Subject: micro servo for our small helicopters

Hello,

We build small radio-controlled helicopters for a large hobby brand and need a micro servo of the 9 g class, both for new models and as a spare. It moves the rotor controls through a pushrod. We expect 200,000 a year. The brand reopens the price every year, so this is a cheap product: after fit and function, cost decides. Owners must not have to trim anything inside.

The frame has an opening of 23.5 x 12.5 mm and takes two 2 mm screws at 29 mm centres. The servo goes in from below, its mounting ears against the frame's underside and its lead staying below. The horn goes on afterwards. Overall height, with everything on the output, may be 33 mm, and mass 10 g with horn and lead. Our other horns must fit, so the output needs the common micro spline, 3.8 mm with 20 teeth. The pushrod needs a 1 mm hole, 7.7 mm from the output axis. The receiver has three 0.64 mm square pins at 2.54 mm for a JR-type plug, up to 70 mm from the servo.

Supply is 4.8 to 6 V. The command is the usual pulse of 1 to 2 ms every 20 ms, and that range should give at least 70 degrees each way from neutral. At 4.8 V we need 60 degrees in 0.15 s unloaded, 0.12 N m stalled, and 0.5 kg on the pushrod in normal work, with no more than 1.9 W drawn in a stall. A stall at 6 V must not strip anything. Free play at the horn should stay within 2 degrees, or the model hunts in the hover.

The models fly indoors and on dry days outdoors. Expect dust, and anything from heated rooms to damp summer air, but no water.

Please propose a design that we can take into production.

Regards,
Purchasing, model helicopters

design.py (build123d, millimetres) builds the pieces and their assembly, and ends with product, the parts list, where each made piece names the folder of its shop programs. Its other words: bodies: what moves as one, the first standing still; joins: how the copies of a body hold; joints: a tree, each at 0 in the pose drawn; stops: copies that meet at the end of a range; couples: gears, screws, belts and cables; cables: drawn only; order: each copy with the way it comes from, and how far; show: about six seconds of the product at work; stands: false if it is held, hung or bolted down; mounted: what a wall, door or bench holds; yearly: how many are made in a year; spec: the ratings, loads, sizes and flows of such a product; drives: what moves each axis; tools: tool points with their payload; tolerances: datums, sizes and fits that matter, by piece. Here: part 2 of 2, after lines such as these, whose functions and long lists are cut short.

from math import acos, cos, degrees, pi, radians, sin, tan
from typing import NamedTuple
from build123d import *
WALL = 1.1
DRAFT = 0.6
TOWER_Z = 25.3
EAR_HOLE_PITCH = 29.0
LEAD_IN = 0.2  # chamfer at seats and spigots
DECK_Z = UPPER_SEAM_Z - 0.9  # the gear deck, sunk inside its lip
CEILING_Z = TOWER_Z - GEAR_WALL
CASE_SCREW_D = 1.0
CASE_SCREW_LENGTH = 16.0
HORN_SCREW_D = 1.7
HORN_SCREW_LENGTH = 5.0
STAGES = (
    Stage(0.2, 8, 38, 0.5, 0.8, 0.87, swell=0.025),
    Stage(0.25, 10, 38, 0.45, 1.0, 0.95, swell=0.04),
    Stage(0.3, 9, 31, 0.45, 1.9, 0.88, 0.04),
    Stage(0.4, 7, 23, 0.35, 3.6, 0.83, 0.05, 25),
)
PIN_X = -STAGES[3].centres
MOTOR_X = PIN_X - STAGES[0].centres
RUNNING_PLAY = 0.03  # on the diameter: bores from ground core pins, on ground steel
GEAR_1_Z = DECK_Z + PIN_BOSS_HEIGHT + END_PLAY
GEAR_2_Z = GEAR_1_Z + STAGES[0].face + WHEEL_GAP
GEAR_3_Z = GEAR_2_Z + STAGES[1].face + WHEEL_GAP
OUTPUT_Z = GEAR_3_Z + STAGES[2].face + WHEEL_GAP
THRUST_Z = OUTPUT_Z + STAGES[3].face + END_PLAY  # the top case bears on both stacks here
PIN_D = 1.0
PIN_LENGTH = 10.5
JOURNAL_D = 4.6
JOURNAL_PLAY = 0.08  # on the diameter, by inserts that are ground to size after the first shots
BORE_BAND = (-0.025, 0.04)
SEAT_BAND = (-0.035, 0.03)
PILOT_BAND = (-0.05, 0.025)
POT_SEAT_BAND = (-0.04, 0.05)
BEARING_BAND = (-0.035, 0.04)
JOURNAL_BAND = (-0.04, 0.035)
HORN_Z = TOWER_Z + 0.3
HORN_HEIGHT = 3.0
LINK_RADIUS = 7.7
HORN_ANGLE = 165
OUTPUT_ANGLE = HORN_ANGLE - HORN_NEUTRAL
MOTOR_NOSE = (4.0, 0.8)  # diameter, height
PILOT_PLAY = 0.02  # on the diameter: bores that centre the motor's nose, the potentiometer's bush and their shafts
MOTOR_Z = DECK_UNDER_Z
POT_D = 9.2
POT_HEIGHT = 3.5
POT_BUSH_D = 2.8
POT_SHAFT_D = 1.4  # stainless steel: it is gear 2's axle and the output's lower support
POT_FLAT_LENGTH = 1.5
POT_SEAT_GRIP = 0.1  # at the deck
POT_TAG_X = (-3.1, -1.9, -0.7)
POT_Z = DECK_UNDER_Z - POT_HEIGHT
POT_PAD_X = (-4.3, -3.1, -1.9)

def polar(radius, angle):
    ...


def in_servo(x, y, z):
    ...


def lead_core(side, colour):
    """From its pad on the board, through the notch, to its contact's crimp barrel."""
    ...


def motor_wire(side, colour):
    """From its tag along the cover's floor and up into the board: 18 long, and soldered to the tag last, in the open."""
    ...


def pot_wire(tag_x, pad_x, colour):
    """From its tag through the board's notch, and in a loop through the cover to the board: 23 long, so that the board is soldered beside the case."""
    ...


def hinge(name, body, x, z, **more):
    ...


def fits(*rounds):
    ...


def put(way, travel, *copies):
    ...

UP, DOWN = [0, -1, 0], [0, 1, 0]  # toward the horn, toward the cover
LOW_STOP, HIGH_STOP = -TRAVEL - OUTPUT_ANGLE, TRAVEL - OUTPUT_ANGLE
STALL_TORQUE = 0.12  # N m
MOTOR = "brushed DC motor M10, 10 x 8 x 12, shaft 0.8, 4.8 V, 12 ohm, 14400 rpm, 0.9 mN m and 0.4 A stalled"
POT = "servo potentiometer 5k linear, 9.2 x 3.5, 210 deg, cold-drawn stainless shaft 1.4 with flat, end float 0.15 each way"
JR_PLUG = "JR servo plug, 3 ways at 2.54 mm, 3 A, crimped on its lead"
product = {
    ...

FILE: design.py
    "pieces": {
        "Top case": {"folder": "top_case", "material": "ABS", "finish": "black plastic"},
        "Middle case": {"folder": "middle_case", "material": "ABS", "finish": "black plastic"},
        "Bottom cover": {"folder": "bottom_cover", "material": "ABS", "finish": "black plastic"},
        "First gear": {"folder": "first_gear", "material": "PA6", "finish": "white plastic"},
        "Second gear": {"folder": "second_gear", "material": "PA6", "finish": "white plastic"},
        "Third gear": {"folder": "third_gear", "material": "acetal (POM)", "finish": "white plastic"},
        "Output gear": {"folder": "output_gear", "material": "acetal (POM)", "finish": "white plastic"},
        "Horn": {"folder": "horn", "material": "PA6", "finish": "white plastic"},
        "Control board": {"folder": "control_board", "material": "FR4", "finish": "green plastic"},
        "Insulating pad": {"folder": "insulating_pad", "material": "foam", "finish": "dark grey foam"},
        "Motor can": {"bought": MOTOR, "material": "steel, nickel plated", "finish": "nickel", "grams": 2.1},
        "Motor cap": {"bought": MOTOR, "material": "PA6", "finish": "black plastic", "grams": 0.2},
        "Motor rotor": {"bought": MOTOR, "material": "steel and copper", "finish": "copper", "grams": 1.0},
        "Pinion": {"bought": "brass motor pinion, module 0.2, 8 teeth, 2 long, press fit for shaft 0.8", "material": "brass", "finish": "brass", "grams": 0.03},
        "Potentiometer body": {"bought": POT, "material": "PBT-GF30", "finish": "black plastic", "grams": 0.45},
        "Potentiometer shaft": {"bought": POT, "material": "stainless steel 303", "finish": "stainless steel", "grams": 0.2},
        "Gear pin": {"bought": f"steel pin {PIN_D:g} x {PIN_LENGTH:g}, hardened and ground", "material": "bearing steel 100Cr6", "finish": "steel", "grams": 0.06},
        "Case screw": {"bought": f"TAPPING {CASE_SCREW_D:g}x{CASE_SCREW_LENGTH:g}", "finish": "nickel"},
        "Horn screw": {"bought": f"TAPPING {HORN_SCREW_D:g}x{HORN_SCREW_LENGTH:g}", "finish": "nickel"},
        "Plug housing": {"bought": JR_PLUG, "material": "PA6", "finish": "black plastic", "grams": 0.22},
        "Plug contact": {"bought": JR_PLUG, "material": "phosphor bronze", "finish": "gold", "grams": 0.07},
    },
    "bodies": {
        "case": ["Middle case-1"],
        "output": ["Output gear-1", "Potentiometer shaft-1", "Horn-1", "Horn screw-1"],
        "third gear": ["Third gear-1"],
        "second gear": ["Second gear-1"],
        "first gear": ["First gear-1"],
        "rotor": ["Motor rotor-1", "Pinion-1"],
    },
    "joins": [
        ["Pinion-1", "Motor rotor-1", "press"],
        ["Horn-1", "Output gear-1", "press"],
        ["Potentiometer body-1", "Middle case-1", "press"],
        ["Insulating pad-1", "Potentiometer body-1", "glue"],  # self-adhesive
    ],
    "joints": [
        hinge("output", "output", 0, TOWER_Z - WALL, range=[LOW_STOP, HIGH_STOP]),
        hinge("third gear", "third gear", PIN_X, GEAR_3_Z),
        hinge("second gear", "second gear", 0, GEAR_2_Z),
        hinge("first gear", "first gear", PIN_X, GEAR_1_Z),
        hinge("rotor", "rotor", MOTOR_X, MOTOR_Z),
    ],
    "stops": [{"joint": "output", "at": at, "between": ["Output gear-1", "Top case-1"]} for at in (LOW_STOP, HIGH_STOP)],
    "couples": [
        {"follows": "third gear", "drive": "output", "ratio": -STAGES[3].ratio, "between": ["Third gear-1", "Output gear-1"]},
        {"follows": "second gear", "drive": "third gear", "ratio": -STAGES[2].ratio, "between": ["Second gear-1", "Third gear-1"]},
        {"follows": "first gear", "drive": "second gear", "ratio": -STAGES[1].ratio, "between": ["First gear-1", "Second gear-1"]},
        {"follows": "rotor", "drive": "first gear", "ratio": -STAGES[0].ratio, "between": ["Pinion-1", "First gear-1"]},
    ],
    # At 4.8 V: 0.9 mN m x 204 x 0.9 a greased stage = 0.12 N m stalled, a third of it in work; 14400 rpm / 204 = 423 deg/s, less the gears' drag.
    # The controller measures the supply and holds a slow or stalled motor to 4.8 V by its duty, so 6 V adds speed but no torque.
    "drives": [{"joint": "output", "by": ["Motor can-1", "Motor rotor-1"], "rated": STALL_TORQUE / 3, "peak": STALL_TORQUE, "speed": 400, "brake": False}],
    "tools": [{"on": "Horn-1", "at": list(in_servo(*polar(LINK_RADIUS, HORN_ANGLE), HORN_Z + HORN_HEIGHT)), "payload_kg": 0.5}],
    # Rails: VBAT, 4.8 to 6 V from the receiver by the red and black cores, 0.1 A running, 0.4 A stalled (plug 3 A, 28 AWG);
    #        VDD, 4.15 to 5.4 V and 3 mA, from VBAT through a diode, for the controller and the potentiometer.
    # Motor: the board's bridge of four MOSFETs (0.63 A steady, 3 A peak), each gate on a pin of its own, with dead time and braking, by two 32 AWG wires.
    # Potentiometer: VDD, wiper to the controller's converter, and ground, by three 32 AWG wires.
    # Command: pulses of 1 to 2 ms on the white core; each servo is calibrated, and no pulse commands more than 85 degrees.
    # No brake, fan or stop button: without pulses the bridge is off.
    "cables": [
        lead_core(1, "white"), lead_core(0, "red"), lead_core(-1, "black"),
        motor_wire(1, "red"), motor_wire(-1, "black"),
        *(pot_wire(*wire) for wire in zip(POT_TAG_X, POT_PAD_X, ("black", "white", "red"))),
    ],
    "order": [
        # In a nest, the pockets upward
        {"put": ["Middle case-1"]},
        put(DOWN, 20, "Potentiometer body-1", "Potentiometer shaft-1"),  # with its three wires on
        {"group": "motor", "steps": [{"put": ["Motor can-1", "Motor cap-1", "Motor rotor-1"]}, put(UP, 5, "Pinion-1")]},
        put(DOWN, 15, "@motor"),
        put(DOWN, 10, "Insulating pad-1"),
        put(DOWN, 10, "Control board-1"),  # soldered beside the case, then laid in its pocket with the lead in its notch
        put(DOWN, 10, "Bottom cover-1"),  # stays on by the crush ribs of its lip, and traps motor and board
        # Turned over, to stand on the cover. Grease for plastics (PAO, NLGI 1): 2 to 3 mg on each mesh, and on pin, shaft, journal and thrust faces
        put(UP, 10, "Gear pin-1"),
        put(UP, 10, "First gear-1"),
        put(UP, 10, "Second gear-1"),
        put(UP, 10, "Third gear-1"),
        put(UP, 10, "Output gear-1"),  # pushed on by thumb
        put(UP, 15, "Top case-1"),  # pushed over the crush ribs of the deck's lip
        put(UP, 20, "Case screw-1"),
        put(UP, 6, "Horn-1"),
        put(UP, 8, "Horn screw-1"),
        # Turned back, held shut by the first screw
        put(DOWN, 20, "Case screw-2", "Case screw-3"),
        put([-1, 0, 0], 15, "Plug housing-1", "Plug contact-1", "Plug contact-2", "Plug contact-3"),
    ],
    "show": [{"move": {"output": angle - OUTPUT_ANGLE}, "seconds": seconds} for angle, seconds in ((0, 1.0), (-80, 1.0), (80, 1.6), (-30, 1.2), (OUTPUT_ANGLE, 1.2))],
    "tolerances": {
        "First gear": fits(((0, 0, STAGES[0].face), PIN_D + RUNNING_PLAY, BORE_BAND)),
        "Second gear": fits(((0, 0, STAGES[1].face), POT_SHAFT_D + RUNNING_PLAY, BORE_BAND)),
        "Third gear": fits(((0, 0, STAGES[2].face), PIN_D + RUNNING_PLAY, BORE_BAND)),
        "Output gear": fits(((0, 0, POT_FLAT_LENGTH / 2), POT_SHAFT_D, SEAT_BAND), ((0, 0, CEILING_Z - OUTPUT_Z), JOURNAL_D, JOURNAL_BAND)),
        "Top case": fits(((0, 0, CEILING_Z), JOURNAL_D + JOURNAL_PLAY, BEARING_BAND), ((PIN_X - PIN_D / 2, 0, THRUST_Z + LEAD_IN), PIN_D, SEAT_BAND)),
        "Middle case": fits(
            ((PIN_X, 0, DECK_Z - LEAD_IN), PIN_D, SEAT_BAND),
            ((MOTOR_X, 0, DECK_Z - LEAD_IN), MOTOR_NOSE[0] + PILOT_PLAY, PILOT_BAND),
            ((0, 0, DECK_Z), POT_BUSH_D + PILOT_PLAY, PILOT_BAND),
            ((0, 0, POT_Z + POT_HEIGHT / 2), POT_D - POT_SEAT_GRIP + POT_HEIGHT * tan(radians(DRAFT)), POT_SEAT_BAND),
        ),
    },
    "stands": False,
    "mounted": ["Top case-1"],
    "spec": {
        "grams": 9,
        "volts": 4.8,
        "watts": 1.9,
        "loads": [{"joint": "output", "newton_metres": STALL_TORQUE}],
        "mates": [["Top case-1", f"holes {EAR_HOLE_PITCH:g}"]],
    },
}
